Hello,

We make linear axes for small machine builders. One of them needs the lower axis of an incremental sheet forming machine: a gantry base with two parallel linear modules, whose carriages carry one table and move together from a single rotating input. We expect 150 pairs a year. They will sell for about €1,900, so parts and labour should stay under €1,200.

The punch presses down with 3 kN anywhere in a 200 x 200 mm area centred on the table, and pushes across the travel with 1 kN. Along the travel we need 500 N from both carriages together. The working stroke is 214 mm, with at least 20 mm more at each end for switches and braking. Rapid moves run at 0.5 m/s. Forming oil and fine metal dust get everywhere.

The space is 720 mm long, 340 mm wide with the input shaft, and 100 mm high up to the table's seat. One fitter lifts the pair in, so keep it under 11 kg.

These are fixed by the machine:
- Table: carriages 223 mm apart, middle to middle. Each has four M5 threads at 120 x 26 mm and, across its middle, two 5 H7 dowel holes 26 mm apart.
- Drive: the motor stays on the frame. Its belt stage gives 17 Nm at up to 200 rpm through a steel hub, keyed and clamped on a 10 h7 shaft with a 3 x 3 x 14 key. It pulls sideways with up to 800 N at mid-hub.
- Later motor adapters: a 62 H7 pilot, 3 mm deep, and four M5 on a 54 mm square, on either side of the driven ends.
- Frame: flat and full length under each module, with side clamps for 8 mm slots, 20 mm up.

We are a machining shop with three-axis mills and lathes. There is €5,000 for tooling, once, and one fitter assembles everything by hand.

Regards

**Design reasoning**

## What the punch and the table ask

The worst place for the punch is a corner of its area. One carriage then takes 3,000 x (0.5 + 100/223) = 2,850 N of the downward force. The 1 kN across the travel puts 500 N on each carriage.

The length adds up as 214 stroke + 2 x 25 overtravel + 260 carriage + 2 x 89 end housings = 702 mm. Stopping from 0.5 m/s within 25 mm takes 5 m/s², so 500 N can brake 100 kg.

## One input, two carriages

| Choice | Taken | Alternative, and why it loses |
|---|---|---|
| Drive | Toothed belt, 180 mm a turn: 0.5 m/s at 167 rpm | A screw would need a 150 mm lead at 200 rpm. A fixed rack puts the driven pinion on the carriage, but the motor must stay on the frame |
| Link between modules | Cross shaft with two jaw couplings | Bellows couplings are stiffer but dearer |
| Belt tension | At the carriage | A sliding idler needs a second kind of housing |
| Beam | Own extrusion with belt tunnel and rail foot | A stock profile needs a packing strip under each rail and a cover for the return belt |
| End housings | Milled | A casting mould competes with the extrusion die for €5,000, and the bores still need machining |

The pitch radius is 180/2π = 28.6 mm, so 500 N takes 14.3 Nm. That leaves 2.7 Nm of the 17 for friction.

## From the 62 mm pilot to the rail's height

The adapter's pilot is 62 H7, so I run that bore right through the housing and let it hold the bearings too. The whole pulley set then slides in from one side. Bearings 16007 (35 x 62 x 9) fit it. A 6206 has the same outside diameter but is 16 wide, which makes each housing 14 mm wider.

The 35 mm journals put the pulley on a 38 mm seat. An AT5 pulley of 30 teeth would have only 0.7 mm between keyway and tooth groove; 36 teeth leave 5.5 mm. Its 60 mm flange discs still pass the bore.

The axle lies 39 mm above the frame. The lower belt run returns through a closed 17 x 9 tunnel in the profile, away from dust. The upper run's teeth reach down to 65.8 mm. A low-series size 15 guide block stands 16 mm above its rail's seat, so a seat at 48 mm leaves 1.8 mm under the belt. The profile's top is at 40, and an extruded foot makes up the other 8 mm. The seat and one shoulder are milled, and the shoulder sets the rail straight.

## Carriages that hold and tension the belt

Each carriage is a 260 x 40 x 10 plate on two MGN15H blocks, 127 mm apart to bear the punch in a corner. Milled block housings carry the plate over the belt and leave a 14 x 6 way for its tails. Their seats are held to ±0.02 mm and paired within 0.01, because a step would tilt both blocks on the rail.

At each end, a grooved clamp plate and an end block grip six belt teeth. The solid part squeezes the 1.5 mm belt back by 0.3 mm. Two M4 screws pull the end block toward a fixed anchor, then two M5 screws lock it. Each end takes up 4 mm. I estimate 740 N in the tightest strand, still to be compared with the belt's rated pull and tested.

## Torque from hub to far belt

- **Input, 10 mm:** 17 Nm gives 16T/πd³ = 87 MPa shear in the plain shaft. Counting only the 8.2 mm circle left by the keyway, it is 157 MPa. The belt stage bends the step by 800 N x 15.5 mm = 12.4 Nm, or 126 MPa. This calls for quenched and tempered 42CrMo4.
- **Input key:** alone it would bear 3,400 N / (1.2 x 11 mm) = 258 MPa, so the hub's clamp is needed as well.
- **Cross shaft, 14 mm:** half the thrust is 7.2 Nm. Over 102 mm between hubs it twists by about 0.07 mm at the belt. The couplings' spiders are much softer.
- **Couplings:** clamp hubs without keys, good for about 17 Nm each. One is slackened to set the carriages abreast.
- **Belts:** the nearer belt may take 450 N of the 500, against teeth rated at 500 N.

## How each piece is made

| Piece | Material | Process and what it asks |
|---|---|---|
| Profile | 6063-T6 | Extruded, sawn; rail seat and end tenons milled, since an extrusion strays too far for a fit |
| Housing | 6061-T6 | Milled; bore and both ring grooves in one set-up; one piece for all four corners |
| Pulley | 6061-T6 | Sawn from toothed bar, bored, broached |
| Flange disc | Stainless 304 | Laser-cut flat |
| Input shaft | 42CrMo4 | Turned, keyways milled, ground |
| Stub shaft, idler axle | C45 | The same |
| Cross shaft | Stainless 303 | Bright bar, faced |
| Covers | 6061-T6 | Turned |
| Carriage plate, block housing, end block, anchor, clamp plate | 6061-T6 | Milled on three axes |

Aluminium housings also follow from the mass limit. Each is about 0.45 kg; four in steel would add some 3.4 kg and bring the pair to about 13.2 kg.

Rails, cover strips, guide blocks, belts, sealed bearings, retaining rings, couplings, keys and screws are bought. Extruding, laser cutting, grinding and anodising lie outside the shop's mills and lathes and must be ordered. The axis has no cables or hoses. The builder's switches go in the side slots, and the plates' edges have M3 threads for flags.

## One fitter's order of work

1. Warm each pulley to 120 °C and shrink it onto its shaft over the key. Add discs, shims and bearings.
2. Slide each set into its housing between two retaining rings, and push in the covers.
3. Screw down the rail, clip on its strip, run on the blocks and fit the housings to the profile.
4. Feed the belt through the upper ways and the tunnel; a funnel leads it on. Clamp both ends.
5. Fit the block housings, then the plate with its anchors already screwed on. Tension the belt and lock the end blocks.
6. Join the modules through the couplings, set the carriages abreast and tighten the hubs.

For service, the outer covers come out with a suction cup, the one at the input after its drive hub is off. With the belt off, the outer retaining ring out and the coupling slackened, a pulley set leaves sideways. The guide blocks are greased by needle through their end caps.

## Verdict against the brief

| Target | Verdict |
|---|---|
| 720 x 340 x 100 mm | Met: 702 x 298 x 90 |
| Under 11 kg | Met by estimate: about 9.8 kg |
| Stroke 214 mm, 20 mm beyond | Met: 214, with 25 at each end |
| 0.5 m/s within 200 rpm | Met: 167 rpm |
| 500 N thrust | Not yet shown: 14.3 of 17 Nm leaves 2.7 for friction, still to be added up; that, and the near belt at up to 450 of its 500 N, to be tested |
| 3 kN down, 1 kN across | Met on paper, with a static factor of 1.7 to 2.0 in the corners; to be tested. Guide life is open: (6.4/3.7)³ x 50 km = 260 km in a corner, less with the side force; the builder must give the distance needed |
| 800 N hub pull | Static strength met: at most √(126² + 3 x 157²) = 300 MPa, against a yield of 650; fatigue at the step and keyway to be calculated, then tested |
| Table, drive, adapter and frame interfaces | Met as drawn: carriages 223 apart, M5 at 120 x 26, 5 H7 at 26; 10 h7 with 3 x 3 x 14 key; 62 H7, 3 deep, M5 on 54; flat underside, 8 mm slots 20 up |
| Oil and dust | Sealed bearings, covers, rail strip and block wipers, but the upper belt run and its openings in the housings are bare and need a cover or wipers, not in the model yet; to be tested |
| Tooling €5,000 | Not costed; the extrusion die is the main tool and needs a quote |
| Cost €1,200 | Not costed; one common housing, catalogue guides and jaw couplings serve it; parts and hours to be priced before release |

Weak spots, all still open:

- **Corner loads.** With the guide blocks 67 mm apart, one would take 2,850 x (0.5 + 100/67) = 5.7 kN against 9.1 kN static, a factor of 1.6, and an estimated 1.1 to 1.3 with the side force. The other would lift with 2,850 x (100/67 - 0.5) = 2.8 kN, which one or two M3 rail screws must hold, as they stand 40 mm apart. The punch may work there, so the blocks stand 127 mm apart. One takes 2,850 x (0.5 + 100/127) = 3.7 kN, a factor of 2.5 before the side force, and the other lifts with only 0.82 kN. The side force has the same lever, so the factor with it also gains by 5.7/3.7, to an estimated 1.7 to 2.0. Blocks and rail screws are still to be tested at full force in the corners.
- **Lag.** At half the thrust, a far carriage not tied to the table would trail by an estimated 0.7 to 1.8 mm. The builder must say how much is allowed; if less, bellows couplings must go in.
- **Thrust.** If forming drags along the travel as hard as across it, 500 N is only half of what is needed. That is a question for the builder: 1 kN would take 28.6 Nm before friction, not 14.3, and so a stronger drive than 17 Nm and stronger belts.
- **No buffers.** Past the overtravel, an end block strikes the housing. Buffers must be added; 5 mm at each end can go to them; the 20 mm left for braking then lets 500 N stop 80 kg, not 100.

design.py (build123d, millimetres) builds the pieces and their assembly, and ends with product, the parts list, where each made piece names the folder of its shop programs. Its other words: bodies: what moves as one, the first standing still; joins: how the copies of a body hold; joints: a tree, each at 0 in the pose drawn; flexible: thin and springy; stops: copies that meet at the end of a range; couples: gears, screws, belts and cables; order: each copy with the way it comes from, and how far; show: about six seconds of the product at work; stands: false if it is held, hung or bolted down; mounted: what a wall, door or bench holds; part_of: the larger machine; carries: the load of its use; yearly: how many are made in a year; spec: the ratings, loads, sizes and flows of such a product; tools: tool points with their payload; tolerances: datums, sizes and fits that matter, by piece. Part 1 of 2:

FILE: design.py
"""Twin toothed-belt gantry base: two belt modules on 40 x 40 profiles, tied by a cross shaft."""
import math

from build123d import *

# ---- Layout: x along the modules (drive end at -x), y across them, floor at z = 0
SPAN = 223                      # between the modules' middles
CENTRES = 630                   # drive axle to idler axle
AXLE_Z = 39
CARRIAGE_X = 20                 # where the carriages stand
OVERTRAVEL = 25                 # at each end of the working stroke, for limit switches and braking
LEAD_IN, EDGE = 0.5, 0.3        # chamfers on bores and shaft ends; broken edges

# ---- Screws: pitch, clearance hole, counterbore, and head of ISO 4762 (across, high, key)
PITCH = {3: 0.5, 4: 0.7, 5: 0.8}
CLEAR = {3: 3.4, 4: 4.5, 5: 5.5}
CBORE = {3: 6, 5: 10}
CAP_HEAD = {3: (5.5, 3, 2.5), 4: (7, 4, 3), 5: (8.5, 5, 4)}
SUNK_HEAD = {3: (6.72, 2), 5: (11.2, 3)}      # ISO 10642: across, key
WASHER_BORE, WASHER_D, WASHER_T = 5.3, 10, 1  # ISO 7089 M5

# ---- Belt AT5, 12 wide, and its pulleys
BELT_W, BELT_PITCH, BELT_BACK = 12, 5, 1.5
TOOTH_H, TOOTH_TIP, TOOTH_ANGLE = 1.2, 2.5, 25
TOOTH_PLAY = 0.05               # groove wider than the tooth: the narrow gap of positioning drives
PULLEY_TEETH, PULLEY_D, PULLEY_W, PULLEY_BORE = 36, 56, 14, 38
LEAD = PULLEY_TEETH * BELT_PITCH                                    # travel in one turn
BELT_Z = AXLE_Z + PULLEY_D / 2                                      # toothed side of the upper run
FLANGE_D, FLANGE_T, FLANGE_BORE = 60, 1, 35.3                       # discs that keep the belt on track
SHIM_D, SHIM_T, SHIM_BORE = 45, 1, 35.1                             # DIN 988, picked in steps of 0.1 to set the end play

# ---- Bearings 16007 (35 x 62 x 9) and DIN 472 rings
BEARING_BORE, BEARING_D, BEARING_W = 35, 62, 9
SEAL_BORE, SEAL_D, SEAL_SINK, SEAL_GAP = 44, 55, 0.5, 0.05
BEARING_Y = PULLEY_W / 2 + FLANGE_T + SHIM_T                        # inner face
RING_Y = BEARING_Y + BEARING_W
RING_T, RING_B, RING_OFFSET = 2, 4.5, 1
RING_LUG, RING_EYE, RING_EYE_R, RING_EYE_ANGLE = 7.3, 2.5, 28.3, 20 # the two lugs for the pliers
GROOVE_D, GROOVE_W = 65, 2.15                                       # DIN 472 groove for 62
GROOVE_Y = RING_Y + RING_T / 2

# ---- Housing: origin on the axle, the profile toward +x
HOUSING_FACE, HOUSING_END, HOUSING_W, HOUSING_H = 53, 36, 54, 77
HOUSING_END_R, HOUSING_FACE_R, HOUSING_EDGE = 10, 2, 0.6
HOUSING_LIFT = 0.2                                                  # so that the profile alone bears on the machine's frame
POCKET_W, POCKET_DEPTH, POCKET_R = 39.7, 18, 2.1                    # takes the profile's tenon
WINDOW_W, WINDOW_H, WINDOW_Z, WINDOW_DEPTH = 18, 11, 26, 48         # belt way above the axle
RETURN_W, RETURN_H, RETURN_Z, RETURN_FUNNEL = 16, 8, -27.5, 1       # belt way below it, level with the bore's floor
ADAPTER_SQUARE, ADAPTER_THREAD, ADAPTER_DRILL = 54, 8, 11           # 4 x M5 a side for a motor adapter, on the 62 H7 pilot
SIDE_SCREW_X, SIDE_SCREW_L = 9, 16                                  # from the inner face
COVER_RECESS, COVER_HOLE = 3, 12.5
COVER_D, COVER_BORE, COVER_FACE_T = BEARING_D - 0.2, 48, 1.5
O_RING_BORE, O_RING_CORD, O_RING_SQUEEZE, O_GROOVE_W = 59, 1.5, 0.12, 2     # holds a cover in its bore
O_GROOVE_D = BEARING_D - 2 * O_RING_CORD * (1 - O_RING_SQUEEZE)
COVER_H = HOUSING_W / 2 - COVER_RECESS - RING_Y - RING_T
GAP = CENTRES - 2 * HOUSING_FACE                                    # free length between the housings

# ---- Profile 40 x 40. Its underside is closed and flat; it is bolted down by clamps or angles in the two standard slots 8 of its sides
BEAM, BEAM_R, BEAM_L = 40, 3, GAP + 2 * POCKET_DEPTH
SLOT_W, SLOT_LIP = 8.2, 4.3
SLOT_ROOM_W, SLOT_ROOM_DEPTH, SLOT_DEPTH = 16.5, 7.5, 11.5
TENON_W, TENON_RUNOUT = POCKET_W - 0.1, 8                           # milled, as an extrusion strays too far for a fit
TUNNEL_W, TUNNEL_H = RETURN_W + 1, RETURN_H + 1                     # the belt's return, in line with the housings' ways
VOIDS = [(0, 8.5, 11, 19), (0, -16.5, 16, 3)]                        # middle and sizes: under the rail's threads, under the tunnel
CORNER_VOID, CORNER_AT, VOID_R, DIE_R = 8, 14, 1.2, 0.5
# The rail's foot is extruded with the profile, and the steel rail stands on it, so that stock blocks reach it from their place under the plate
FOOT_W, FOOT_H, WAIST_W, SEAT_H = 15, 3.2, 12, 8                    # heights over the profile's top
DATUM_W, DATUM_H = 2, 2                                             # one milled shoulder, against which the rail is set straight
RAIL_THREAD = BEAM / 2 + SEAT_H - VOIDS[0][1] - VOIDS[0][3] / 2     # M3 through the foot
NUT_L, NUT_W, NUT_T, NUT_FLANK, NUT_NECK_W, NUT_NECK_H = 18, 15.6, 5, 2.8, 7.8, 1.5     # set flush with the profile's end
NUT_BALL_D, NUT_BALL_X = 5, 6                                       # sprung ball that keeps the nut in its place

# ---- Ball rail and long blocks of the low series, size 15 (MGN15H); heights over the rail's seat
RAIL_W, RAIL_H, RAIL_L, RAIL_Z = 15, 10, GAP - 1, BEAM + SEAT_H
RAIL_HOLES, RAIL_PITCH, RAIL_CBORE_H, RAIL_SCREW_L = 13, 40, 4.5, 12                        # M3
RAIL_FLANK = [(7.5, 0), (7.5, 5.5), (6.5, 6.5), (7.5, 7.5), (7.5, 8.3)]                     # half width, height
STRIP_T, STRIP_W, STRIP_H, STRIP_BARB = 0.3, 14.6, 1.6, 0.4         # clip-on cover
BLOCK_X = 63.5                  # wide enough for the punch in a corner of its area
BLOCK_W, BLOCK_L, BLOCK_BODY_L, BLOCK_TOP, BLOCK_BOTTOM = 32, 58.8, 43.4, 16, 4
BLOCK_SQUARE, BLOCK_THREAD, BLOCK_STEP, BLOCK_PLAY = 25, 4, 0.4, 0.05                       # 4 x M3; end caps a step inside the body
OIL_HOLE_D, OIL_HOLE_Z = 2, 13                                      # in each end cap, for a grease gun's needle
WIPER_SCREW_Y, WIPER_SCREW_Z, WIPER_HEAD_D, WIPER_KEY = 12, 9, 4, 1.5                       # sunk heads of the screws that hold the wipers

# ---- Carriage: origin in the middle of the plate's underside
PLATE_L, PLATE_W, PLATE_T, PLATE_Z, PLATE_R = 260, 40, 10, 80, 0.5
BLOCK_CBORE_D, BLOCK_CBORE_H, BLOCK_SCREW_L = 8, 4.5, 25            # depth and screw
TABLE_X, TABLE_Y, DOWEL_D = 60, 13, 5                               # 4 x M5 and 2 x 5 H7 for the table
FLAG_X, FLAG_THREAD, FLAG_DRILL = (83, 108), 4.5, 6                  # M3 for switch flags
LOCK_Y, LOCK_X, LOCK_SLOT, LOCK_SCREW_L = 8.5, 121.5, (115, 122), 12
LOCK_ROOM_W, LOCK_ROOM_H = WASHER_D + 0.4, 6.3                      # for head and washer
CASE_L, CASE_W, CASE_H = 56, 35, 24
CASE_SEAT_W, CASE_SEAT_Z = BLOCK_W + 0.2, RAIL_Z + BLOCK_TOP - PLATE_Z
CASE_SEAT_BAND, CASE_PAIR_STEP = 0.02, 0.01                         # the seat's height, plus or minus, and most between the two housings of a carriage
PANEL_L, PANEL_H, PANEL_Z, PANEL_T = 39, 11, -11, 0.5               # raised on each side, within a seam
SEAM_W, SEAM_DEPTH, SEAM_X, SEAM_H = 1.5, 0.6, 25, 14               # two more seams rise from the lower edge
BELT_WAY_W, BELT_WAY_H = 14, 6
END_FROM, END_TO, END_H, END_STEP_H, END_STEP = 110, PLATE_L / 2, 14, 2.5, 1
ANCHOR_X, ANCHOR_FROM, ANCHOR_TO = 101, 92.5, 105
ANCHOR_CBORE_H, ANCHOR_SCREW_L, ANCHOR_PLAY, ANCHOR_ROOM = 5.5, 12, 0.25, 0.5       # play beside the tongue and room above it
# Block housings, anchors and end blocks each have an oblong boss in a pocket of the plate, clear of its floor; middle and length
CASE_BOSS, ANCHOR_BOSS, END_BOSS = (BLOCK_X, 20), ((ANCHOR_FROM + ANCHOR_TO) / 2, 11), (118.5, 15)
BOSS_W, BOSS_H, BOSS_POCKET_H, BOSS_PLAY = 8, 1.2, 1.5, 0.1
TAKE_UP = 4                                                         # an end block slides so far in its pocket, with its clamp still clear of the guide block
MAGNET_X, MAGNET_Z, MAGNET_D, MAGNET_DEPTH = 97.5, -4.5, 3, 2       # seat for a switching magnet
TENSION_Y, TENSION_Z = 15, -7.5
TENSION_HOLE, TENSION_CBORE_D, TENSION_CBORE_H, TENSION_SCREW_L = 4.3, 7.5, 4.3, 30
# A belt clamp has six teeth. The end block's solid part squeezes the belt by more than its 0.2 of tolerance;
# its thin tongue only keeps the last teeth in their grooves
CLAMP_Z = BELT_Z - PLATE_Z
CLAMP_TEETH, CLAMP_TOOTH_X, BELT_SEAT_W, BELT_SQUEEZE = 6, 125, 12.6, 0.3
BELT_SEAT_Z = CLAMP_Z + BELT_BACK - BELT_SQUEEZE
SEAT_RELIEF_W, SEAT_RELIEF_H = 11, 0.4                              # room for the belt's back under the tongue
GROOVE_ANGLE, CLAMP_END = 30, 3                                     # flanks of its grooves; it ends in the gap before the belt's next tooth
CLAMP_GROOVES = [CLAMP_TOOTH_X - k * BELT_PITCH for k in range(CLAMP_TEETH)]
CLAMP_FROM, CLAMP_TO = CLAMP_GROOVES[-1] - CLAMP_END, CLAMP_GROOVES[0] + CLAMP_END
CLAMP_W, CLAMP_T, CLAMP_R, CLAMP_NOSE, CLAMP_PLAY = 22.5, 5.5, 2, 2.5, 0.25                 # it lies in a recess behind the end block's face
TONGUE_W, TONGUE_T, TONGUE_R = 25, 3.3, 2.2                         # the end block's jaw under the anchor, and the reliefs at its root
CLAMP_Y, CLAMP_HOLE = 8.5, 3.2                                      # M3 on both sides of the belt
CLAMP_CAP_X, CLAMP_CAP_L, CLAMP_CBORE_H = 115, 12, 6.3
CLAMP_SUNK_X, CLAMP_SUNK_L = 102, 8

# ---- Shafts (along z, pulley seat in the middle), keys to DIN 6885 and jaw couplings
THRUST, INPUT_TORQUE = 500, 17                                      # N and Nm: 14.3 Nm push, the rest turns belts, seals and guides
SEAT_D, JOURNAL_D, JOURNAL_END = PULLEY_BORE + 0.06, BEARING_BORE + 0.01, RING_Y + 1        # s6 and k5
RELIEF_D, AXLE_BORE = 34.8, 22                                      # grinding relief; the idler axle is hollow
STUB_D, STUB_R = 12, 1                                              # through the covers and into the couplings
# The input, 10 h7, carries both belts' torque, 87 MPa in shear: it takes a steel hub that clamps on it, beside its key
INPUT_D, INPUT_R, INPUT_FROM, INPUT_END = 10, 0.6, HOUSING_W / 2 - COVER_RECESS, HOUSING_W / 2 + 21
INPUT_KEY = (3, 14, 1.8)                                            # side, length, depth in the shaft
INPUT_THREAD, INPUT_DRILL = 8, 11                                   # M4 in the end
PULLEY_KEY = (5, 12, 3)
KEY_FIT, KEY_TOP_PLAY, INPUT_KEY_AT = 0.02, 0.3, INPUT_END - 8.5    # keyways in the shafts are P9
HUB_D, HUB_L, JAW_L, JAW_GAP, JAW_ANGLE, JAW_BORE = 30, 11, 12, 1, 54, 16
# The hubs have no keys: one is slackened to set the carriages abreast. An M4 12.9 at 4.5 Nm makes each hold about 17 Nm
HUB_SLIT, HUB_SCREW_R, HUB_SCREW_SEAT, HUB_SCREW_L, HUB_CBORE_D = 1.2, 10.5, 4, 12, 7.5
SLIT_AT, SPIDER_BORE = -45, 8                                       # the slit in degrees from +x
HUB_Y = HOUSING_W / 2 - COVER_RECESS + 1.5                          # its screw passes the housing's side
COUPLING_L = 2 * HUB_L + JAW_L + JAW_GAP
STUB_END = HUB_Y + HUB_L
CROSS_D, CROSS_L = 14, SPAN - 2 * (HUB_Y + COUPLING_L - HUB_L)

BELOW = (Align.CENTER, Align.CENTER, Align.MAX)
ABOVE = (Align.CENTER, Align.CENTER, Align.MIN)
SIDES = (-1, 1)


def mirrored(half):
    """A closed outline from its right half."""
    return half + [(-u, v) for u, v in reversed(half)]


def four(x, y):
    """Four places, mirrored about both axes."""
    return [(a * x, b * y) for a in SIDES for b in SIDES]


def tooth_width(depth, play=0):
    """Width of an AT5 tooth, or of its groove, at a distance from the tip."""
    return TOOTH_TIP + play + 2 * depth * math.tan(math.radians(TOOTH_ANGLE))


def keyway_top(d, key):
    """From the axis to the roof of a hub's keyway."""
    return d / 2 - key[2] + key[0] + KEY_TOP_PLAY


def shaft_keyway(key, at, d):
    """The seat of a key on the +y side of a shaft along z."""
    side, length, depth = key
    with BuildPart() as keyway:
        with BuildSketch(Plane((0, d / 2 - depth, at), x_dir=(0, 0, 1), z_dir=(0, 1, 0))):
            SlotOverall(length, side - KEY_FIT)
        extrude(amount=side)
    return keyway.part


def blind_hole(plane, d, depth):
    """A drilled hole with its 118 degree point, going in against the plane's normal."""
    with BuildPart() as hole:
        with Locations(plane):
            Cylinder(d / 2, depth, align=BELOW)
        with Locations(plane.offset(-depth)):
            Cone(0, d / 2, d / 2 * math.tan(math.radians(90 - 118 / 2)), align=BELOW)
    return hole.part


def tapped_hole(plane, d, thread, drill):
    """A blind thread, and the core hole below it."""
    with BuildPart() as hole:
        add(blind_hole(plane, d - PITCH[d], drill))
        with Locations(plane):
            Cylinder(d / 2, thread, align=BELOW)
    return hole.part


# ================================================================ made pieces

FOOT = [(RAIL_W / 2 + DATUM_W, 0), (RAIL_W / 2 + DATUM_W, SEAT_H + DATUM_H), (-WAIST_W / 2, SEAT_H + DATUM_H),
        (-WAIST_W / 2, FOOT_H + (FOOT_W - WAIST_W) / 2), (-FOOT_W / 2, FOOT_H), (-FOOT_W / 2, 0)]


def profile_section():
    """The profile's section about its middle, as it leaves the die."""
    top = BEAM / 2
    floor_w = SLOT_ROOM_W - 2 * (SLOT_DEPTH - SLOT_ROOM_DEPTH)
    slot = mirrored([(SLOT_W / 2, top), (SLOT_W / 2, top - SLOT_LIP), (SLOT_ROOM_W / 2, top - SLOT_LIP),
                     (SLOT_ROOM_W / 2, top - SLOT_ROOM_DEPTH), (floor_w / 2, top - SLOT_DEPTH)])
    with BuildSketch() as section:
        RectangleRounded(BEAM, BEAM, BEAM_R)
        with PolarLocations(0, 2, start_angle=90):
            Polygon(*slot, align=None, mode=Mode.SUBTRACT)
        fillet([v for v in section.vertices() if abs(v.Y) < top - BEAM_R - 1], DIE_R)
        with Locations((0, top)):
            Polygon(*FOOT, align=None)
        with Locations((0, AXLE_Z + RETURN_Z - top)):
            SlotOverall(TUNNEL_W, TUNNEL_H, mode=Mode.SUBTRACT)
        with GridLocations(2 * CORNER_AT, 2 * CORNER_AT, 2, 2):
            RectangleRounded(CORNER_VOID, CORNER_VOID, VOID_R, mode=Mode.SUBTRACT)
        for y, z, width, height in VOIDS:
            with Locations((y, z)):
                RectangleRounded(width, height, VOID_R, mode=Mode.SUBTRACT)
    return section.sketch


RAIL_SCREWS = [(k - (RAIL_HOLES - 1) / 2) * RAIL_PITCH for k in range(RAIL_HOLES)]


def make_profile():
    seat = Plane.XY.offset(BEAM / 2 + SEAT_H)
    with BuildPart() as beam:
        with BuildSketch(Plane.YZ):
            add(profile_section())
        extrude(amount=BEAM_L / 2, both=True)
        # the rail's seat and datum; the foot ends with the rail
        with BuildSketch(seat):
            Rectangle(BEAM_L, RAIL_W)
        extrude(amount=DATUM_H, mode=Mode.SUBTRACT)
        with BuildSketch(Plane.XY.offset(BEAM / 2)):
            Rectangle(BEAM_L, BEAM)
            Rectangle(RAIL_L, BEAM, mode=Mode.SUBTRACT)
        extrude(amount=SEAT_H + DATUM_H, mode=Mode.SUBTRACT)
        chamfer(beam.edges().filter_by(Axis.X).group_by(Axis.Z)[-1].sort_by(Axis.Y)[0], LEAD_IN)
        with Locations(seat):
            with Locations(*[(x, 0) for x in RAIL_SCREWS]):
                Hole(3 / 2, RAIL_THREAD)
        with BuildSketch():
            with Locations(*four(BEAM_L / 2, TENON_W / 2 + TENON_RUNOUT)):
                SlotCenterToCenter(2 * POCKET_DEPTH, 2 * TENON_RUNOUT)
        extrude(amount=BEAM / 2, both=True, mode=Mode.SUBTRACT)
    return beam.part


ADAPTER_HOLES = four(ADAPTER_SQUARE / 2, ADAPTER_SQUARE / 2)
SIDE_SCREW = (HOUSING_FACE - SIDE_SCREW_X, BEAM / 2 - AXLE_Z)


def make_housing():
    """One piece for both ends and both hands; the axle runs along y."""
    with BuildPart() as housing:
        with BuildSketch(Plane.XZ) as outline:
            with Locations(((HOUSING_FACE - HOUSING_END) / 2, (HOUSING_H + HOUSING_LIFT) / 2 - AXLE_Z)):
                Rectangle(HOUSING_FACE + HOUSING_END, HOUSING_H - HOUSING_LIFT)
            fillet(outline.vertices().group_by(Axis.X)[0], HOUSING_END_R)
            fillet(outline.vertices().group_by(Axis.X)[-1], HOUSING_FACE_R)
            Circle(BEARING_D / 2, mode=Mode.SUBTRACT)
        extrude(amount=HOUSING_W / 2, both=True)
        chamfer([e for f in housing.faces().filter_by(Axis.Y) for e in f.outer_wire().edges()], HOUSING_EDGE)
        chamfer([e for f in housing.faces().filter_by(Axis.Y) for e in f.inner_wires()[0].edges()], LEAD_IN)
        with Locations(*[(0, s * GROOVE_Y, 0) for s in SIDES]):
            Cylinder(GROOVE_D / 2, GROOVE_W, rotation=(90, 0, 0), mode=Mode.SUBTRACT)
        # pocket for the profile, open below, with a lead-in
        with BuildSketch(Plane.YZ.offset(HOUSING_FACE)):
            with Locations((0, -AXLE_Z)):
                RectangleRounded(POCKET_W, 2 * BEAM, POCKET_R)
        extrude(amount=-POCKET_DEPTH, mode=Mode.SUBTRACT)
        with BuildSketch(Plane.YZ.offset(HOUSING_FACE)):
            with Locations((0, -AXLE_Z)):
                RectangleRounded(POCKET_W + 2 * EDGE, 2 * (BEAM + EDGE), POCKET_R + EDGE)
        extrude(amount=-EDGE, taper=45, mode=Mode.SUBTRACT)
        # belt ways; a funnel leads from the profile's tunnel into the lower one
        with BuildSketch(Plane.YZ.offset(HOUSING_FACE)):
            with Locations((0, WINDOW_Z)):
                SlotOverall(WINDOW_W, WINDOW_H)
            with Locations((0, RETURN_Z)):
                SlotOverall(RETURN_W, RETURN_H)
        extrude(amount=-WINDOW_DEPTH, mode=Mode.SUBTRACT)
        chamfer(housing.faces().filter_by(Axis.X).sort_by_distance((HOUSING_FACE - POCKET_DEPTH, 0, RETURN_Z))[0].inner_wires()[0].edges(), RETURN_FUNNEL)
        for s in SIDES:
            for x, z in ADAPTER_HOLES:
                add(tapped_hole(Plane((x, s * HOUSING_W / 2, z), z_dir=(0, s, 0)), 5, ADAPTER_THREAD, ADAPTER_DRILL), mode=Mode.SUBTRACT)
            with Locations(Plane((SIDE_SCREW[0], s * HOUSING_W / 2, SIDE_SCREW[1]), z_dir=(0, s, 0))):
                CounterSinkHole(CLEAR[5] / 2, SUNK_HEAD[5][0] / 2, HOUSING_W / 2, 90)
    return housing.part


# One groove of the pulley, from rim to rim: (across, radius)
PULLEY_GROOVE = [(s * tooth_width(h, TOOTH_PLAY) / 2, PULLEY_D / 2 - TOOTH_H + h) for s, h in ((-1, TOOTH_H), (-1, 0), (1, 0), (1, TOOTH_H))]


def make_pulley():
    with BuildPart() as pulley:
        Cylinder(PULLEY_D / 2, PULLEY_W)
        Hole(PULLEY_BORE / 2)
        chamfer(pulley.edges().filter_by(GeomType.CIRCLE).group_by(SortBy.RADIUS)[0], LEAD_IN)
        with BuildSketch():
            with PolarLocations(0, PULLEY_TEETH):
                Polygon(*PULLEY_GROOVE, align=None)
            Rectangle(PULLEY_KEY[0], keyway_top(PULLEY_BORE, PULLEY_KEY), align=(Align.CENTER, Align.MIN))
        extrude(amount=PULLEY_W / 2, both=True, mode=Mode.SUBTRACT)
    return pulley.part


def make_flange_disc():
    with BuildPart() as disc:
        Cylinder(FLANGE_D / 2, FLANGE_T, align=ABOVE)
        Hole(FLANGE_BORE / 2)
    return disc.part


def shaft_keys(ends):
    """Each key of a shaft with these stub ends: its sizes, its place along the axis, and the diameter there."""
    return [(PULLEY_KEY, 0, PULLEY_BORE)] + [(INPUT_KEY, INPUT_KEY_AT, INPUT_D) for end in ends if end == INPUT_END]


def pulley_shaft(*ends):
    """Pulley seat, two journals, and a stub out to each of the ends."""
    with BuildPart() as shaft:
        Cylinder(JOURNAL_D / 2, 2 * JOURNAL_END)
        chamfer(shaft.edges().filter_by(GeomType.CIRCLE), LEAD_IN)
        Cylinder(SEAT_D / 2, PULLEY_W)
        chamfer(shaft.edges().filter_by(GeomType.CIRCLE).group_by(SortBy.RADIUS)[-1], EDGE)
        with BuildSketch(*[Plane.XY.offset(s * (BEARING_Y + PULLEY_W / 2) / 2) for s in SIDES]):
            Circle(SEAT_D / 2)
            Circle(RELIEF_D / 2, mode=Mode.SUBTRACT)
        extrude(amount=(BEARING_Y - PULLEY_W / 2) / 2, both=True, mode=Mode.SUBTRACT)
        for end in ends:
            root = math.copysign(JOURNAL_END, end)
            steps = [(STUB_D, STUB_R, root, INPUT_FROM), (INPUT_D, INPUT_R, INPUT_FROM, end)] if end == INPUT_END else [(STUB_D, STUB_R, root, end)]
            for d, r, start, stop in steps:
                with BuildSketch(Plane.XY.offset(start)):
                    Circle(d / 2)
                extrude(amount=stop - start)
                fillet(shaft.edges().filter_by(GeomType.CIRCLE).sort_by_distance((0, 0, start))[0], r)
            chamfer(shaft.edges().filter_by(GeomType.CIRCLE).sort_by_distance((0, 0, end))[0], LEAD_IN)
            if end == INPUT_END:
                add(tapped_hole(Plane.XY.offset(end), 4, INPUT_THREAD, INPUT_DRILL), mode=Mode.SUBTRACT)
        for key, at, d in shaft_keys(ends):
            add(shaft_keyway(key, at, d), mode=Mode.SUBTRACT)
    return shaft.part


def make_input_shaft():
    return pulley_shaft(INPUT_END, -STUB_END)


def make_stub_shaft():
    return pulley_shaft(STUB_END)


def make_idler_axle():
    with BuildPart() as axle:
        add(pulley_shaft())
        Hole(AXLE_BORE / 2)
    return axle.part


def make_cross_shaft():
    with BuildPart() as shaft:
        Cylinder(CROSS_D / 2, CROSS_L)
        chamfer(shaft.edges().filter_by(GeomType.CIRCLE), LEAD_IN)
    return shaft.part


def make_blind_cover():
    """A shallow cup on an O-ring: pushed in by hand, rim first, up to the retaining ring, and drawn out with a suction cup."""
    with BuildPart() as cover:
        Cylinder(COVER_D / 2, COVER_H, align=ABOVE)
        chamfer(cover.edges().group_by(Axis.Z)[0], EDGE)
        Cylinder(COVER_BORE / 2, COVER_H - COVER_FACE_T, align=ABOVE, mode=Mode.SUBTRACT)
        with BuildSketch(Plane.XY.offset(COVER_H / 2)):
            Circle(BEARING_D / 2)
            Circle(O_GROOVE_D / 2, mode=Mode.SUBTRACT)
        extrude(amount=O_GROOVE_W / 2, both=True, mode=Mode.SUBTRACT)
    return cover.part


def make_shaft_cover():
    with BuildPart() as cover:
        add(make_blind_cover())
        Hole(COVER_HOLE / 2)
    return cover.part


BLOCK_HOLES = four(BLOCK_SQUARE / 2, BLOCK_SQUARE / 2)
BLOCK_SCREWS = [(s * BLOCK_X + x, y) for s in SIDES for x, y in BLOCK_HOLES]
ANCHOR_SCREWS = four(ANCHOR_X, LOCK_Y)
LOCK_SLOTS = four(sum(LOCK_SLOT) / 2, LOCK_Y)
TABLE_HOLES = four(TABLE_X, TABLE_Y)
DOWEL_HOLES = [(0, s * TABLE_Y) for s in SIDES]
FLAG_HOLES = [s * x for s in SIDES for x in FLAG_X]
BOSS_POCKETS = [(s * x, length + BOSS_PLAY) for s in SIDES for x, length in (CASE_BOSS, ANCHOR_BOSS, (END_BOSS[0] - TAKE_UP / 2, END_BOSS[1] + TAKE_UP))]


def make_carriage_plate():
    top = Plane.XY.offset(PLATE_T)
    with BuildPart() as plate:
        with BuildSketch():
            RectangleRounded(PLATE_L, PLATE_W, PLATE_R)
        extrude(amount=PLATE_T)
        with Locations(top):
            with Locations(*BLOCK_SCREWS):
                CounterBoreHole(CLEAR[3] / 2, BLOCK_CBORE_D / 2, BLOCK_CBORE_H)
            with Locations(*ANCHOR_SCREWS):
                CounterBoreHole(CLEAR[5] / 2, CBORE[5] / 2, ANCHOR_CBORE_H)
        for width, depth in ((LOCK_ROOM_W, LOCK_ROOM_H), (CLEAR[5], PLATE_T)):
            with BuildSketch(top):
                with Locations(*LOCK_SLOTS):
                    SlotCenterToCenter(LOCK_SLOT[1] - LOCK_SLOT[0], width)
            extrude(amount=-depth, mode=Mode.SUBTRACT)
        with BuildSketch():
            for x, length in BOSS_POCKETS:
                with Locations((x, 0)):
                    SlotOverall(length, BOSS_W + BOSS_PLAY)
        extrude(amount=BOSS_POCKET_H, mode=Mode.SUBTRACT)
        # the outline is broken on both faces, and so is every rim but those of the bare screw holes underneath
        under, over = plate.faces().sort_by(Axis.Z)[0], plate.faces().sort_by(Axis.Z)[-1]
        chamfer([*over.edges(), *[e for wire in under.wires() if len(wire.edges()) > 1 for e in wire.edges()]], EDGE)
        with Locations(top):
            with Locations(*TABLE_HOLES):
                Hole(5 / 2)
            with Locations(*DOWEL_HOLES):
                Hole(DOWEL_D / 2)
        for s in SIDES:
            for x in FLAG_HOLES:
                add(tapped_hole(Plane((x, s * PLATE_W / 2, PLATE_T / 2), z_dir=(0, s, 0)), 3, FLAG_THREAD, FLAG_DRILL), mode=Mode.SUBTRACT)
    return plate.part


def boss(x, length):
    """Locates a piece under the plate."""
    with BuildPart() as oblong:
        with BuildSketch():
            with Locations((x, 0)):
                SlotOverall(length, BOSS_W)
        extrude(amount=BOSS_H)
        chamfer(oblong.edges().group_by(Axis.Z)[-1], EDGE)
    return oblong.part


def make_block_housing():
    """Sits astride a guide block, close under the plate; z = 0 is the plate's underside."""
    with BuildPart() as case:
        Box(CASE_L, CASE_W, CASE_H, align=BELOW)
        add(boss(0, CASE_BOSS[1]))
        with Locations((0, 0, PANEL_Z)):
            Box(PANEL_L, CASE_W + 2 * PANEL_T, PANEL_H)
        # the guide block's seat, with a lead-in, and the belt's way over it
        with Locations((0, 0, CASE_SEAT_Z)):
            Box(CASE_L, CASE_SEAT_W, CASE_H, align=BELOW, mode=Mode.SUBTRACT)
            Box(CASE_L, BELT_WAY_W, BELT_WAY_H, align=ABOVE, mode=Mode.SUBTRACT)
        chamfer(case.edges().filter_by(Axis.X).group_by(Axis.Z)[0].sort_by(Axis.Y)[1:3], EDGE)
        with Locations(*BLOCK_HOLES):
            Hole(CLEAR[3] / 2, -CASE_SEAT_Z)
        with BuildSketch(*[Plane((0, s * CASE_W / 2, 0), x_dir=(-s, 0, 0), z_dir=(0, s, 0)) for s in SIDES]):
            with Locations((0, PANEL_Z)):
                RectangleRounded(PANEL_L + 2 * SEAM_W, PANEL_H + 2 * SEAM_W, SEAM_W)
                Rectangle(PANEL_L, PANEL_H, mode=Mode.SUBTRACT)
            with Locations(*[(s * SEAM_X, -CASE_H) for s in SIDES]):
                SlotCenterToCenter(2 * SEAM_H, SEAM_W, rotation=90)
        extrude(amount=-SEAM_DEPTH, mode=Mode.SUBTRACT)
    return case.part


END_L, TONGUE_L = END_TO - END_FROM, END_FROM - CLAMP_FROM
RECESS_TO, RECESS_W = CLAMP_TO + CLAMP_PLAY, CLAMP_W + 2 * CLAMP_PLAY


def make_end_block():
    """Holds one end of the belt, and slides under the plate to tension it. Drawn in the carriage's frame."""
    with BuildPart() as block:
        with Locations((END_FROM + END_L / 2, 0, -END_STEP_H)):
            Box(END_L, PLATE_W, END_H - END_STEP_H, align=BELOW)
        with Locations((END_FROM + (END_L - END_STEP) / 2, 0, 0)):
            Box(END_L - END_STEP, PLATE_W - 2 * END_STEP, END_STEP_H, align=BELOW)
        add(boss(*END_BOSS))
        with BuildSketch(Plane.XY.offset(CLAMP_Z)):
            with Locations((END_FROM - TONGUE_L / 2, 0)):
                Rectangle(TONGUE_L, TONGUE_W)
            with Locations(*[(END_FROM - TONGUE_R, s * TONGUE_W / 2) for s in SIDES]):
                Circle(TONGUE_R, mode=Mode.SUBTRACT)
        extrude(amount=TONGUE_T)
        # recess for the clamp plate, closed toward the end face, and the belt's seat with its relief
        with BuildSketch(Plane.XY.offset(CLAMP_Z)):
            with Locations((RECESS_TO, 0)):
                RectangleRounded(2 * END_L, RECESS_W, CLAMP_R + CLAMP_PLAY, align=(Align.MAX, Align.CENTER))
        extrude(amount=-END_H, mode=Mode.SUBTRACT)
        with Locations((END_FROM, 0, BELT_SEAT_Z)):
            Box(2 * END_L, BELT_SEAT_W, END_H, align=BELOW, mode=Mode.SUBTRACT)
        with BuildSketch(Plane.XY.offset(BELT_SEAT_Z)):
            with Locations((CLAMP_FROM, 0)):
                SlotOverall(2 * TONGUE_L, SEAT_RELIEF_W)
        extrude(amount=SEAT_RELIEF_H, mode=Mode.SUBTRACT)
        for s in SIDES:
            with Locations((LOCK_X, s * LOCK_Y, 0)):
                Hole(5 / 2, -CLAMP_Z)
            with Locations((CLAMP_CAP_X, s * CLAMP_Y, 0)):
                CounterBoreHole(CLAMP_HOLE / 2, CBORE[3] / 2, CLAMP_CBORE_H, -CLAMP_Z)
            with Locations((CLAMP_SUNK_X, s * CLAMP_Y, CLAMP_Z + TONGUE_T)):
                CounterSinkHole(CLAMP_HOLE / 2, SUNK_HEAD[3][0] / 2, TONGUE_T, 90)
            with Locations(Plane((END_TO, s * TENSION_Y, TENSION_Z), z_dir=(1, 0, 0))):
                CounterBoreHole(TENSION_HOLE / 2, TENSION_CBORE_D / 2, TENSION_CBORE_H, END_L)
    return block.part


BRIDGE_Z = CLAMP_Z + TONGUE_T + ANCHOR_ROOM


def make_anchor():
    """The fixed block that the tension screws pull against. Drawn in the carriage's frame."""
    with BuildPart() as anchor:
        with Locations(((ANCHOR_FROM + ANCHOR_TO) / 2, 0, 0)):
            Box(ANCHOR_TO - ANCHOR_FROM, PLATE_W, END_H, align=BELOW)
        add(boss(*ANCHOR_BOSS))
        with Locations((ANCHOR_X, 0, BRIDGE_Z)):
            Box(PLATE_L, TONGUE_W + 2 * ANCHOR_PLAY, END_H, align=BELOW, mode=Mode.SUBTRACT)
        chamfer(anchor.edges().filter_by(Axis.X).group_by(Axis.Z)[0].sort_by(Axis.Y)[1:3], LEAD_IN)
        for s in SIDES:
            with Locations((ANCHOR_X, s * LOCK_Y, 0)):
                Hole(5 / 2, END_H)
            with Locations(Plane((ANCHOR_TO, s * TENSION_Y, TENSION_Z), z_dir=(1, 0, 0))):
                Hole(4 / 2, ANCHOR_TO - ANCHOR_FROM)
            add(blind_hole(Plane((MAGNET_X, s * PLATE_W / 2, MAGNET_Z), z_dir=(0, s, 0)), MAGNET_D, MAGNET_DEPTH), mode=Mode.SUBTRACT)
    return anchor.part


CLAMP_HOLES = [(x, s * CLAMP_Y) for x in (CLAMP_CAP_X, CLAMP_SUNK_X) for s in SIDES]


def make_clamp_plate():
    """Grips the belt from below; x is the carriage's, and z = 0 is the toothed face."""
    groove = mirrored([(TOOTH_TIP / 2, -TOOTH_H), (TOOTH_TIP / 2 + TOOTH_H * math.tan(math.radians(GROOVE_ANGLE)), 0)])
    with BuildPart() as clamp:
        with BuildSketch():
            with Locations(((CLAMP_FROM + CLAMP_TO) / 2, 0)):
                RectangleRounded(CLAMP_TO - CLAMP_FROM, CLAMP_W, CLAMP_R)
        extrude(amount=-CLAMP_T)
        with BuildSketch(Plane.XZ):
            with Locations(*[(x, 0) for x in CLAMP_GROOVES]):
                Polygon(*groove, align=None)
            with Locations((CLAMP_TO, -CLAMP_T)):
                RegularPolygon(CLAMP_NOSE, 4)
        extrude(amount=CLAMP_W / 2, both=True, mode=Mode.SUBTRACT)
        with Locations(*CLAMP_HOLES):
            Hole(3 / 2)
    return clamp.part


# ================================================================ bought pieces

def make_belt():
    tooth = mirrored([(tooth_width(0) / 2, -TOOTH_H), (tooth_width(TOOTH_H + 0.1) / 2, 0.1)])
    straight, wrap = round(CENTRES / BELT_PITCH), PULLEY_TEETH // 2
    with BuildPart() as belt:
        with BuildSketch(Plane.XZ):
            SlotCenterToCenter(CENTRES, PULLEY_D + 2 * BELT_BACK)
            SlotCenterToCenter(CENTRES, PULLEY_D, mode=Mode.SUBTRACT)
            run = [Pos(k * BELT_PITCH - CENTRES / 2, PULLEY_D / 2) for k in range(straight)]
            bend = [Pos(CENTRES / 2, 0) * Rot(Z=-k * 180 / wrap) * Pos(0, PULLEY_D / 2) for k in range(wrap)]
            with Locations(*[Rot(Z=turn) * place for turn in (0, 180) for place in run + bend]):
                Polygon(*tooth, align=None)
        extrude(amount=BELT_W / 2, both=True)
    return belt.part


STRIP_NECK = [(STRIP_W / 2 - STRIP_T - STRIP_BARB, RAIL_FLANK[-1][1]), (STRIP_W / 2 - STRIP_T, RAIL_H - STRIP_T)]


def make_rail():
    with BuildPart() as rail:
        with BuildSketch(Plane.YZ):
            Polygon(*mirrored(RAIL_FLANK + STRIP_NECK), align=None)
        extrude(amount=RAIL_L / 2, both=True)
        with Locations(*[(x, 0, RAIL_H) for x in RAIL_SCREWS]):
            CounterBoreHole(CLEAR[3] / 2, CBORE[3] / 2, RAIL_CBORE_H)
    return rail.part


def make_rail_strip():
    """Clips over the rail's head and covers its screws."""
    with BuildPart() as strip:
        with BuildSketch(Plane.YZ):
            Polygon(*mirrored([(STRIP_W / 2 - STRIP_BARB, RAIL_H - STRIP_H), (STRIP_W / 2, RAIL_H)]), align=None)
            Polygon(*mirrored(STRIP_NECK), align=None, mode=Mode.SUBTRACT)
        extrude(amount=RAIL_L / 2, both=True)
    return strip.part


def make_guide_block():
    """Steel body and two end caps with their wipers; origin on the rail's seat."""
    with BuildPart() as block:
        with Locations((0, 0, BLOCK_BOTTOM)):
            Box(BLOCK_BODY_L, BLOCK_W, BLOCK_TOP - BLOCK_BOTTOM, align=ABOVE)
            Box(BLOCK_L, BLOCK_W - 2 * BLOCK_STEP, BLOCK_TOP - BLOCK_BOTTOM - BLOCK_STEP, align=ABOVE)
        with BuildSketch(*[Plane((x, y, WIPER_SCREW_Z), z_dir=(x, 0, 0)) for x, y in four(BLOCK_L / 2, WIPER_SCREW_Y)]):
            Circle(WIPER_HEAD_D / 2 + BLOCK_STEP)
            Circle(WIPER_HEAD_D / 2, mode=Mode.SUBTRACT)
            RegularPolygon(WIPER_KEY / 2, 6, major_radius=False)
        extrude(amount=-WIPER_KEY, mode=Mode.SUBTRACT)
        with BuildSketch(Plane.YZ):
            Polygon(*mirrored(RAIL_FLANK + [(RAIL_W / 2, RAIL_H + STRIP_T)]), align=None)
            offset(amount=BLOCK_PLAY, kind=Kind.INTERSECTION)
        extrude(amount=BLOCK_L / 2, both=True, mode=Mode.SUBTRACT)
        for x, y in BLOCK_HOLES:
            add(tapped_hole(Plane((x, y, BLOCK_TOP)), 3, BLOCK_THREAD + PITCH[3], BLOCK_THREAD + 2), mode=Mode.SUBTRACT)
        with Locations(*[Plane((s * BLOCK_L / 2, 0, OIL_HOLE_Z), z_dir=(s, 0, 0)) for s in SIDES]):
            Hole(OIL_HOLE_D / 2, (BLOCK_L - BLOCK_BODY_L) / 2)
    return block.part


def make_side_nut():
    """T-slot nut with a sprung ball, slot 8; origin on the shoulder that bears on the lips."""
    with BuildPart() as nut:
        with BuildSketch(Plane.YZ):
            Polygon(*mirrored([(NUT_W / 2 - NUT_T + NUT_FLANK, -NUT_T), (NUT_W / 2, -NUT_FLANK), (NUT_W / 2, -EDGE), (NUT_W / 2 - EDGE, 0),
                               (NUT_NECK_W / 2, 0), (NUT_NECK_W / 2, NUT_NECK_H)]), align=None)
        extrude(amount=NUT_L / 2, both=True)
        with Locations((NUT_BALL_X, 0, SLOT_LIP - SLOT_DEPTH + NUT_BALL_D / 2)):
            Sphere(NUT_BALL_D / 2)
        Hole(5 / 2)
    return nut.part


def make_shim():
    with BuildPart() as shim:
        Cylinder(SHIM_D / 2, SHIM_T, align=ABOVE)
        Hole(SHIM_BORE / 2)
    return shim.part


def make_washer():
    with BuildPart() as washer:
        Cylinder(WASHER_D / 2, WASHER_T, align=ABOVE)
        Hole(WASHER_BORE / 2)
    return washer.part


def make_o_ring():
    with BuildPart() as ring:
        Torus((O_RING_BORE + O_RING_CORD) / 2, O_RING_CORD / 2)
    return ring.part


def make_bearing_inner_ring():
    with BuildPart() as ring:
        Cylinder(SEAL_BORE / 2 - SEAL_GAP, BEARING_W, align=ABOVE)
        Hole(BEARING_BORE / 2)
        chamfer(ring.edges().filter_by(GeomType.CIRCLE).group_by(SortBy.RADIUS)[0], EDGE)
    return ring.part


def make_bearing_outer_ring():
    """With its two seals."""
    with BuildPart() as ring:
        Cylinder(BEARING_D / 2, BEARING_W, align=ABOVE)
        chamfer(ring.edges().filter_by(GeomType.CIRCLE), EDGE)
        Hole(SEAL_BORE / 2)
        with Locations((0, 0, 0), (0, 0, BEARING_W)):
            Cylinder(SEAL_D / 2, 2 * SEAL_SINK, mode=Mode.SUBTRACT)
    return ring.part


def make_retaining_ring():
    """DIN 472, as it sits in its groove."""
    eye = Vector(0, RING_EYE_R).rotate(Axis.Z, -RING_EYE_ANGLE)
    with BuildPart() as ring:
        with BuildSketch():
            Circle(GROOVE_D / 2)
            with Locations((0, RING_OFFSET)):
                Circle(GROOVE_D / 2 - RING_B, mode=Mode.SUBTRACT)
            Rectangle(2 * eye.X, GROOVE_D, align=(Align.CENTER, Align.MIN), mode=Mode.SUBTRACT)
            with Locations(*[(s * eye.X, eye.Y) for s in SIDES]):
                Circle(RING_LUG / 2)
                Circle(RING_EYE / 2, mode=Mode.SUBTRACT)
        extrude(amount=RING_T)
    return ring.part


def make_key(key):
    """DIN 6885 form A, along z, standing on y = 0."""
    with BuildPart() as part:
        with BuildSketch(Plane((0, 0, 0), x_dir=(0, 0, 1), z_dir=(0, 1, 0))):
            SlotOverall(key[1], key[0])
        extrude(amount=key[0])
    return part.part


def sector(angle):
    """A wedge about +x that reaches past the coupling's rim."""
    reach = HUB_D * math.tan(math.radians(angle / 2))
    return [(0, 0), (HUB_D, -reach), (HUB_D, reach)]


HUB_SCREW = Rot(Z=SLIT_AT) * Pos(HUB_SCREW_R, HUB_SCREW_SEAT, HUB_L / 2) * Rot(X=-90)


def make_coupling_hub(bore, jaws_at):
    """Plain clamp hub of a size 14 jaw coupling: back on z = 0, jaws toward +z."""
    with BuildPart() as hub:
        Cylinder(HUB_D / 2, HUB_L, align=ABOVE)
        Hole(bore / 2)
        chamfer(hub.edges().group_by(Axis.Z)[0], EDGE)
        with BuildSketch(Plane.XY.offset(HUB_L)):
            with PolarLocations(0, 3, start_angle=jaws_at):
                Polygon(*sector(JAW_ANGLE), align=None)
            Circle(HUB_D / 2, mode=Mode.INTERSECT)
            Circle(JAW_BORE / 2, mode=Mode.SUBTRACT)
        extrude(amount=JAW_L)
        with BuildSketch():
            Rectangle(HUB_D, HUB_SLIT, rotation=SLIT_AT, align=(Align.MIN, Align.CENTER))
        extrude(amount=HUB_L + JAW_L, mode=Mode.SUBTRACT)
        with Locations(HUB_SCREW):
            Cylinder(HUB_CBORE_D / 2, HUB_D, align=ABOVE, mode=Mode.SUBTRACT)
            Cylinder(CLEAR[4] / 2, HUB_SCREW_SEAT, align=BELOW, mode=Mode.SUBTRACT)
            Cylinder(4 / 2, HUB_D, align=BELOW, mode=Mode.SUBTRACT)
    return hub.part


def make_spider():
    """Six legs between the jaws, on a ring."""
    with BuildPart() as spider:
        with BuildSketch():
            with PolarLocations(0, 6, start_angle=SLIT_AT + 30):
                Polygon(*sector(60 - JAW_ANGLE), align=None)
            Circle(HUB_D / 2, mode=Mode.INTERSECT)
            Circle(JAW_BORE / 2)
            Circle(SPIDER_BORE / 2, mode=Mode.SUBTRACT)
        extrude(amount=JAW_L + JAW_GAP)
    return spider.part


def make_cap_screw(d, length):
    across, high, key = CAP_HEAD[d]
    with BuildPart() as screw:
        Cylinder(across / 2, high, align=ABOVE)
        chamfer(screw.edges().group_by(Axis.Z)[-1], d / 10)
        Cylinder(d / 2, length, align=BELOW)
        chamfer(screw.edges().group_by(Axis.Z)[0], d / 10)
        with BuildSketch(Plane.XY.offset(high)):
            RegularPolygon(key / 2, 6, major_radius=False)
        extrude(amount=-0.55 * d, mode=Mode.SUBTRACT)
    return screw.part


def make_sunk_screw(d, length):
    across, key = SUNK_HEAD[d]
    with BuildPart() as screw:
        Cone(d / 2, across / 2, (across - d) / 2, align=BELOW)
        Cylinder(d / 2, length, align=BELOW)
        chamfer(screw.edges().group_by(Axis.Z)[0], d / 10)
        with BuildSketch():
            RegularPolygon(key / 2, 6, major_radius=False)
        extrude(amount=-0.44 * d, mode=Mode.SUBTRACT)
    return screw.part

# ================================================================ places
# Copies are numbered near module first, and within a module from the drive end to the idler end.

MODULES = [Pos(0, s * SPAN / 2, 0) for s in SIDES]
ENDS = [Pos(-CENTRES / 2, 0, AXLE_Z), Pos(CENTRES / 2, 0, AXLE_Z) * Rot(Z=180)]
HOUSINGS = [module * end for module in MODULES for end in ENDS]
AXLES = [module * Pos(s * CENTRES / 2, 0, AXLE_Z) * Rot(X=90) for module in MODULES for s in SIDES]     # z toward -y, keys up
FACES = [axle * Rot(Y=turn) for axle in AXLES for turn in (0, 180)]                                     # z out of each side
SHAFT_FACES = (0, 1, 4)                                                                                 # where a shaft comes out
CHEEKS = [housing * Pos(SIDE_SCREW[0], 0, SIDE_SCREW[1]) * Rot(X=s * 90) for housing in HOUSINGS for s in SIDES]
RAILS = [module * Pos(0, 0, RAIL_Z) for module in MODULES]
BLOCKS = [rail * Pos(CARRIAGE_X, 0, 0) * Rot(Z=turn) * Pos(BLOCK_X, 0, 0) for rail in RAILS for turn in (180, 0)]
CARRIAGES = [module * Pos(CARRIAGE_X, 0, PLATE_Z) for module in MODULES]
CARRIAGE_ENDS = [carriage * Rot(Z=turn) for carriage in CARRIAGES for turn in (180, 0)]
COUPLINGS = [FACES[k] * Pos(0, 0, HUB_Y) for k in SHAFT_FACES[1:]]
CROSS_HUBS = [coupling * Pos(0, 0, COUPLING_L) * Rot(Z=2 * SLIT_AT + turn) * Rot(X=180) for coupling, turn in zip(COUPLINGS, (120, 0))]
WASHER_Z = PLATE_T - LOCK_ROOM_H

if __name__ == "__main__":
    beam, housing, pulley, flange_disc, shim = make_profile(), make_housing(), make_pulley(), make_flange_disc(), make_shim()
    idler_axle, blind_cover, shaft_cover, o_ring = make_idler_axle(), make_blind_cover(), make_shaft_cover(), make_o_ring()
    plate, block_housing, end_block, anchor, clamp_plate = make_carriage_plate(), make_block_housing(), make_end_block(), make_anchor(), make_clamp_plate()
    belt, rail, strip, guide_block = make_belt(), make_rail(), make_rail_strip(), make_guide_block()
    inner_ring, outer_ring = make_bearing_inner_ring(), make_bearing_outer_ring()
    retaining_ring, side_nut, pulley_key, spider = make_retaining_ring(), make_side_nut(), make_key(PULLEY_KEY), make_spider()
    module_hub, cross_hub = make_coupling_hub(STUB_D, SLIT_AT + 60), make_coupling_hub(CROSS_D, SLIT_AT)
    rail_screw, block_screw, lock_screw = make_cap_screw(3, RAIL_SCREW_L), make_cap_screw(3, BLOCK_SCREW_L), make_cap_screw(5, LOCK_SCREW_L)
    tension_screw, clamp_screw, hub_screw = make_cap_screw(4, TENSION_SCREW_L), make_cap_screw(3, CLAMP_CAP_L), make_cap_screw(4, HUB_SCREW_L)
    anchor_screw, side_screw, tongue_screw, washer = make_cap_screw(5, ANCHOR_SCREW_L), make_sunk_screw(5, SIDE_SCREW_L), make_sunk_screw(3, CLAMP_SUNK_L), make_washer()

    assembly = Compound(children=[
        *[at * Pos(0, 0, BEAM / 2) * beam for at in MODULES],  # Profile
        *[at * rail for at in RAILS],  # Rail
        *[at * strip for at in RAILS],  # Rail strip
        *[at * Pos(x, 0, RAIL_H - RAIL_CBORE_H) * rail_screw for at in RAILS for x in RAIL_SCREWS],  # Rail screw
        *[at * housing for at in HOUSINGS],  # Housing
        *[at * Pos(0, 0, BEAM / 2 - SLOT_LIP) * side_nut for at in CHEEKS],  # Side nut
        *[at * Pos(0, 0, HOUSING_W / 2) * side_screw for at in CHEEKS],  # Side screw
        AXLES[0] * make_input_shaft(),  # Input shaft-1
        AXLES[2] * make_stub_shaft(),  # Stub shaft-1
        *[at * idler_axle for at in AXLES[1::2]],  # Idler axle
        *[at * pulley for at in AXLES],  # Pulley
        *[at * Pos(0, PULLEY_BORE / 2 - PULLEY_KEY[2], 0) * pulley_key for at in AXLES],  # Pulley key
        *[at * Pos(0, 0, PULLEY_W / 2) * flange_disc for at in FACES],  # Flange disc
        *[at * Pos(0, 0, PULLEY_W / 2 + FLANGE_T) * shim for at in FACES],  # Shim
        *[at * Pos(0, 0, BEARING_Y) * inner_ring for at in FACES],  # Bearing inner ring
        *[at * Pos(0, 0, BEARING_Y) * outer_ring for at in FACES],  # Bearing outer ring
        *[at * Pos(0, 0, RING_Y) * retaining_ring for at in FACES],  # Retaining ring
        *[FACES[k] * Pos(0, 0, RING_Y + RING_T) * shaft_cover for k in SHAFT_FACES],  # Shaft cover
        *[at * Pos(0, 0, RING_Y + RING_T) * blind_cover for k, at in enumerate(FACES) if k not in SHAFT_FACES],  # Blind cover
        *[at * Pos(0, 0, RING_Y + RING_T + COVER_H / 2) * o_ring for at in FACES],  # O-ring
        AXLES[0] * Pos(0, INPUT_D / 2 - INPUT_KEY[2], INPUT_KEY_AT) * make_key(INPUT_KEY),  # Input key-1
        *[at * module_hub for at in COUPLINGS],  # Module hub
        *[at * Pos(0, 0, HUB_L) * spider for at in COUPLINGS],  # Spider
        *[at * cross_hub for at in CROSS_HUBS],  # Cross hub
        *[at * HUB_SCREW * hub_screw for at in COUPLINGS + CROSS_HUBS],  # Hub screw
        Pos(-CENTRES / 2, 0, AXLE_Z) * Rot(X=90) * make_cross_shaft(),  # Cross shaft-1
        *[at * Pos(0, 0, AXLE_Z) * belt for at in MODULES],  # Belt
        *[at * guide_block for at in BLOCKS],  # Guide block
        *[at * Pos(BLOCK_X, 0, 0) * block_housing for at in CARRIAGE_ENDS],  # Block housing
        *[at * plate for at in CARRIAGES],  # Carriage plate
        *[at * Pos(x, y, PLATE_T - BLOCK_CBORE_H) * block_screw for at in CARRIAGES for x, y in BLOCK_SCREWS],  # Block screw
        *[at * anchor for at in CARRIAGE_ENDS],  # Anchor
        *[at * end_block for at in CARRIAGE_ENDS],  # End block
        *[at * Pos(0, 0, CLAMP_Z) * clamp_plate for at in CARRIAGE_ENDS],  # Clamp plate
        *[at * Pos(ANCHOR_X, s * LOCK_Y, PLATE_T - ANCHOR_CBORE_H) * anchor_screw for at in CARRIAGE_ENDS for s in SIDES],  # Anchor screw
        *[at * Pos(LOCK_X, s * LOCK_Y, WASHER_Z) * washer for at in CARRIAGE_ENDS for s in SIDES],  # Plain washer
        *[at * Pos(LOCK_X, s * LOCK_Y, WASHER_Z + WASHER_T) * lock_screw for at in CARRIAGE_ENDS for s in SIDES],  # Lock screw
        *[at * Pos(END_TO - TENSION_CBORE_H, s * TENSION_Y, TENSION_Z) * Rot(Y=90) * tension_screw for at in CARRIAGE_ENDS for s in SIDES],  # Tension screw
        *[at * Pos(CLAMP_CAP_X, s * CLAMP_Y, -CLAMP_CBORE_H) * clamp_screw for at in CARRIAGE_ENDS for s in SIDES],  # Clamp screw
        *[at * Pos(CLAMP_SUNK_X, s * CLAMP_Y, CLAMP_Z + TONGUE_T) * tongue_screw for at in CARRIAGE_ENDS for s in SIDES],  # Tongue screw
    ])


# ================================================================ product

def copies(name, index=0, count=1):
    """The index-th set of count copies of a piece."""
    return [f"{name}-{index * count + k + 1}" for k in range(count)]


def made(name, material="aluminium 6061-T6", finish="aluminium"):
    return {name: {"folder": name.lower().replace(" ", "_"), "material": material, "finish": finish}}


def thread(d, start, end, male=False):
    return {"male": male, "d": d, "pitch": PITCH[d], "from": list(start), "to": list(end)}


def put(names, way, travel):
    return {"put": names, "from": list(way), "travel": travel}


UP, OUT = (0, 0, 1), [(0, s, 0) for s in SIDES]
SHAFTS = ["Input shaft-1", "Idler axle-1", "Stub shaft-1", "Idler axle-2"]
COVERS = ["Shaft cover-1", "Shaft cover-2", "Blind cover-1", "Blind cover-2", "Shaft cover-3", "Blind cover-3", "Blind cover-4", "Blind cover-5"]
HANDS = ("near", "far")
TRAVEL = [-(GAP - PLATE_L) / 2 - CARRIAGE_X, (GAP - PLATE_L) / 2 - CARRIAGE_X]
STROKE = GAP - PLATE_L - 2 * OVERTRAVEL
STROKE_ENDS = [(s * STROKE / 2 - CARRIAGE_X) * 360 / LEAD for s in SIDES]       # as angles of the input
# The two spiders are softer than a belt: under a stiff table the near belt takes up to 450 N of the thrust, and its teeth are rated 500 N.
COUPLING = "backlash-free jaw coupling size 14, 30 x 35, plain M4 clamp hubs 12 and 14, 64 Shore D, 16 Nm, peak 32 Nm"
BEARING = "ball bearing 16007-2RS 35x62x9"
HUB_THREAD = [thread(4, (HUB_SCREW * Pos(0, 0, -HUB_SCREW_SEAT - HUB_SLIT / 2)).position, (HUB_SCREW * Pos(0, 0, -HUB_SCREW_L - 2)).position)]


def turning(k):
    """All that turns with the k-th pulley."""
    return [SHAFTS[k], *copies("Pulley", k), *copies("Pulley key", k), *copies("Flange disc", k, 2), *copies("Shim", k, 2), *copies("Bearing inner ring", k, 2)]


def carriage(m):
    counts = {"Carriage plate": 1, "Guide block": 2, "Block housing": 2, "Anchor": 2, "End block": 2, "Clamp plate": 2,
              "Block screw": 8, "Anchor screw": 4, "Plain washer": 4, "Lock screw": 4, "Tension screw": 4, "Clamp screw": 4, "Tongue screw": 4}
    return [copy for name, count in counts.items() for copy in copies(name, m, count)]


def pulley_end(k):
    """Steps that build the k-th housing with its pulley set."""
    pulley_set = [{"put": [SHAFTS[k]]}, put(copies("Pulley key", k), UP, 10), put(copies("Pulley", k), OUT[0], 60)]
    for side, way in enumerate(OUT):
        pulley_set += [put(copies("Flange disc", 2 * k + side), way, 50), put(copies("Shim", 2 * k + side), way, 50),
                       put(copies("Bearing inner ring", 2 * k + side) + copies("Bearing outer ring", 2 * k + side), way, 50)]
    steps = [{"put": copies("Housing", k)}, put(copies("Retaining ring", 2 * k + 1), OUT[1], 20), put([f"@pulley set {k + 1}"], OUT[0], 80),
             put(copies("Retaining ring", 2 * k), OUT[0], 40), *[put([f"@cover {2 * k + side + 1}"], way, 40) for side, way in enumerate(OUT)]]
    covers = [{"group": f"cover {2 * k + side + 1}", "steps": [{"put": [COVERS[2 * k + side]]}, put(copies("O-ring", 2 * k + side), way, 10)]} for side, way in enumerate(OUT)]
    return [{"group": f"pulley set {k + 1}", "steps": pulley_set}, *covers, {"group": f"pulley end {k + 1}", "steps": steps}]


def carriage_top(m):
    """Both anchors are screwed into their pockets on the bench."""
    return {"group": f"carriage top {m + 1}", "steps": [{"put": copies("Carriage plate", m)}, put(copies("Anchor", m, 2), (0, 0, -1), 20), put(copies("Anchor screw", m, 4), UP, 20)]}


def module(m):
    """Steps that build one module."""
    steps = [{"put": copies("Profile", m)}, put(copies("Rail", m), UP, 20), put(copies("Rail screw", m, RAIL_HOLES), UP, 30), put(copies("Rail strip", m), UP, 10)]
    for e, s in enumerate(SIDES):
        k = 2 * m + e
        steps += [put(copies("Guide block", k), (s, 0, 0), 300), put(copies("Side nut", k, 2), (s, 0, 0), 25), put([f"@pulley end {k + 1}"], (s, 0, 0), 30)]
        steps += [put([screw], (0, -s * t, 0), 25) for screw, t in zip(copies("Side screw", k, 2), (1, -1))]
    # The belt is fed in at one upper window: the pulley carries it round, and the lower ways, the tunnel and a funnel lead it on.
    steps += [{"put": copies("Belt", m), "in_place": "threaded"}]
    for k in (2 * m, 2 * m + 1):
        steps += [put(copies("Clamp plate", k), OUT[0], 40), put(copies("End block", k), UP, 20), put(copies("Clamp screw", k, 2) + copies("Tongue screw", k, 2), UP, 20)]
    # The plate is bolted through the housings to the blocks; then the lock screws draw the end blocks up into their pockets.
    steps += [put(copies("Block housing", m, 2), UP, 20), put([f"@carriage top {m + 1}"], UP, 30), put(copies("Block screw", m, 8), UP, 30), put(copies("Plain washer", m, 4), UP, 10), put(copies("Lock screw", m, 4), UP, 20)]
    return steps + [put(copies("Tension screw", 2 * m + e, 2), (s, 0, 0), 40) for e, s in enumerate(SIDES)]


def coupling(m):
    return [*copies("Module hub", m), *copies("Spider", m), *copies("Cross hub", m)]


product = {
    "name": "Twin toothed-belt gantry base",
    "yearly": 150,
    "part_of": "incremental sheet forming machine",
    "pieces": {
        **made("Profile", "aluminium 6063-T6"), **made("Housing", finish="black anodised"), **made("Pulley"), **made("Flange disc", "stainless steel 304", "stainless steel"),
        **made("Input shaft", "alloy steel 42CrMo4", "steel"), **made("Stub shaft", "steel C45", "steel"), **made("Idler axle", "steel C45", "steel"),
        **made("Cross shaft", "stainless steel 303", "stainless steel"), **made("Blind cover"), **made("Shaft cover"),
        **made("Carriage plate"), **made("Block housing"), **made("End block"), **made("Anchor"), **made("Clamp plate"),
        "Belt": {"bought": "toothed belt 12 AT5, open length 1430, polyurethane with steel cords", "material": "TPU", "finish": "#f0ec80 plastic", "grams": 59},
        "Rail": {"bought": "profile rail size 15, low series 15 x 10, 523 long, hardened and ground", "material": "bearing steel 100Cr6", "finish": "steel", "grams": 553},
        "Rail strip": {"bought": "clip-on cover strip for profile rail size 15", "material": "stainless spring steel 301", "finish": "stainless steel", "flexible": True, "grams": 19},
        "Guide block": {"bought": "recirculating ball guide block size 15, long, MGN15H, 32 x 58.8, C 6.4 kN, C0 9.1 kN", "material": "bearing steel 100Cr6", "finish": "steel", "grams": 92,
                        "threads": [thread(3, (x, y, BLOCK_TOP), (x, y, BLOCK_TOP - BLOCK_THREAD - PITCH[3])) for x, y in BLOCK_HOLES]},
        "Side nut": {"bought": "T-slot nut with spring ball, slot 8, M5", "material": "mild steel S235", "finish": "zinc steel", "grams": 10, "threads": [thread(5, (0, 0, NUT_NECK_H), (0, 0, -NUT_T))]},
        "Shim": {"bought": "shim washer DIN 988 35x45x1", "material": "steel DC01", "finish": "steel", "grams": 5},
        "Bearing inner ring": {"bought": BEARING, "material": "bearing steel 100Cr6", "finish": "steel", "grams": 38},
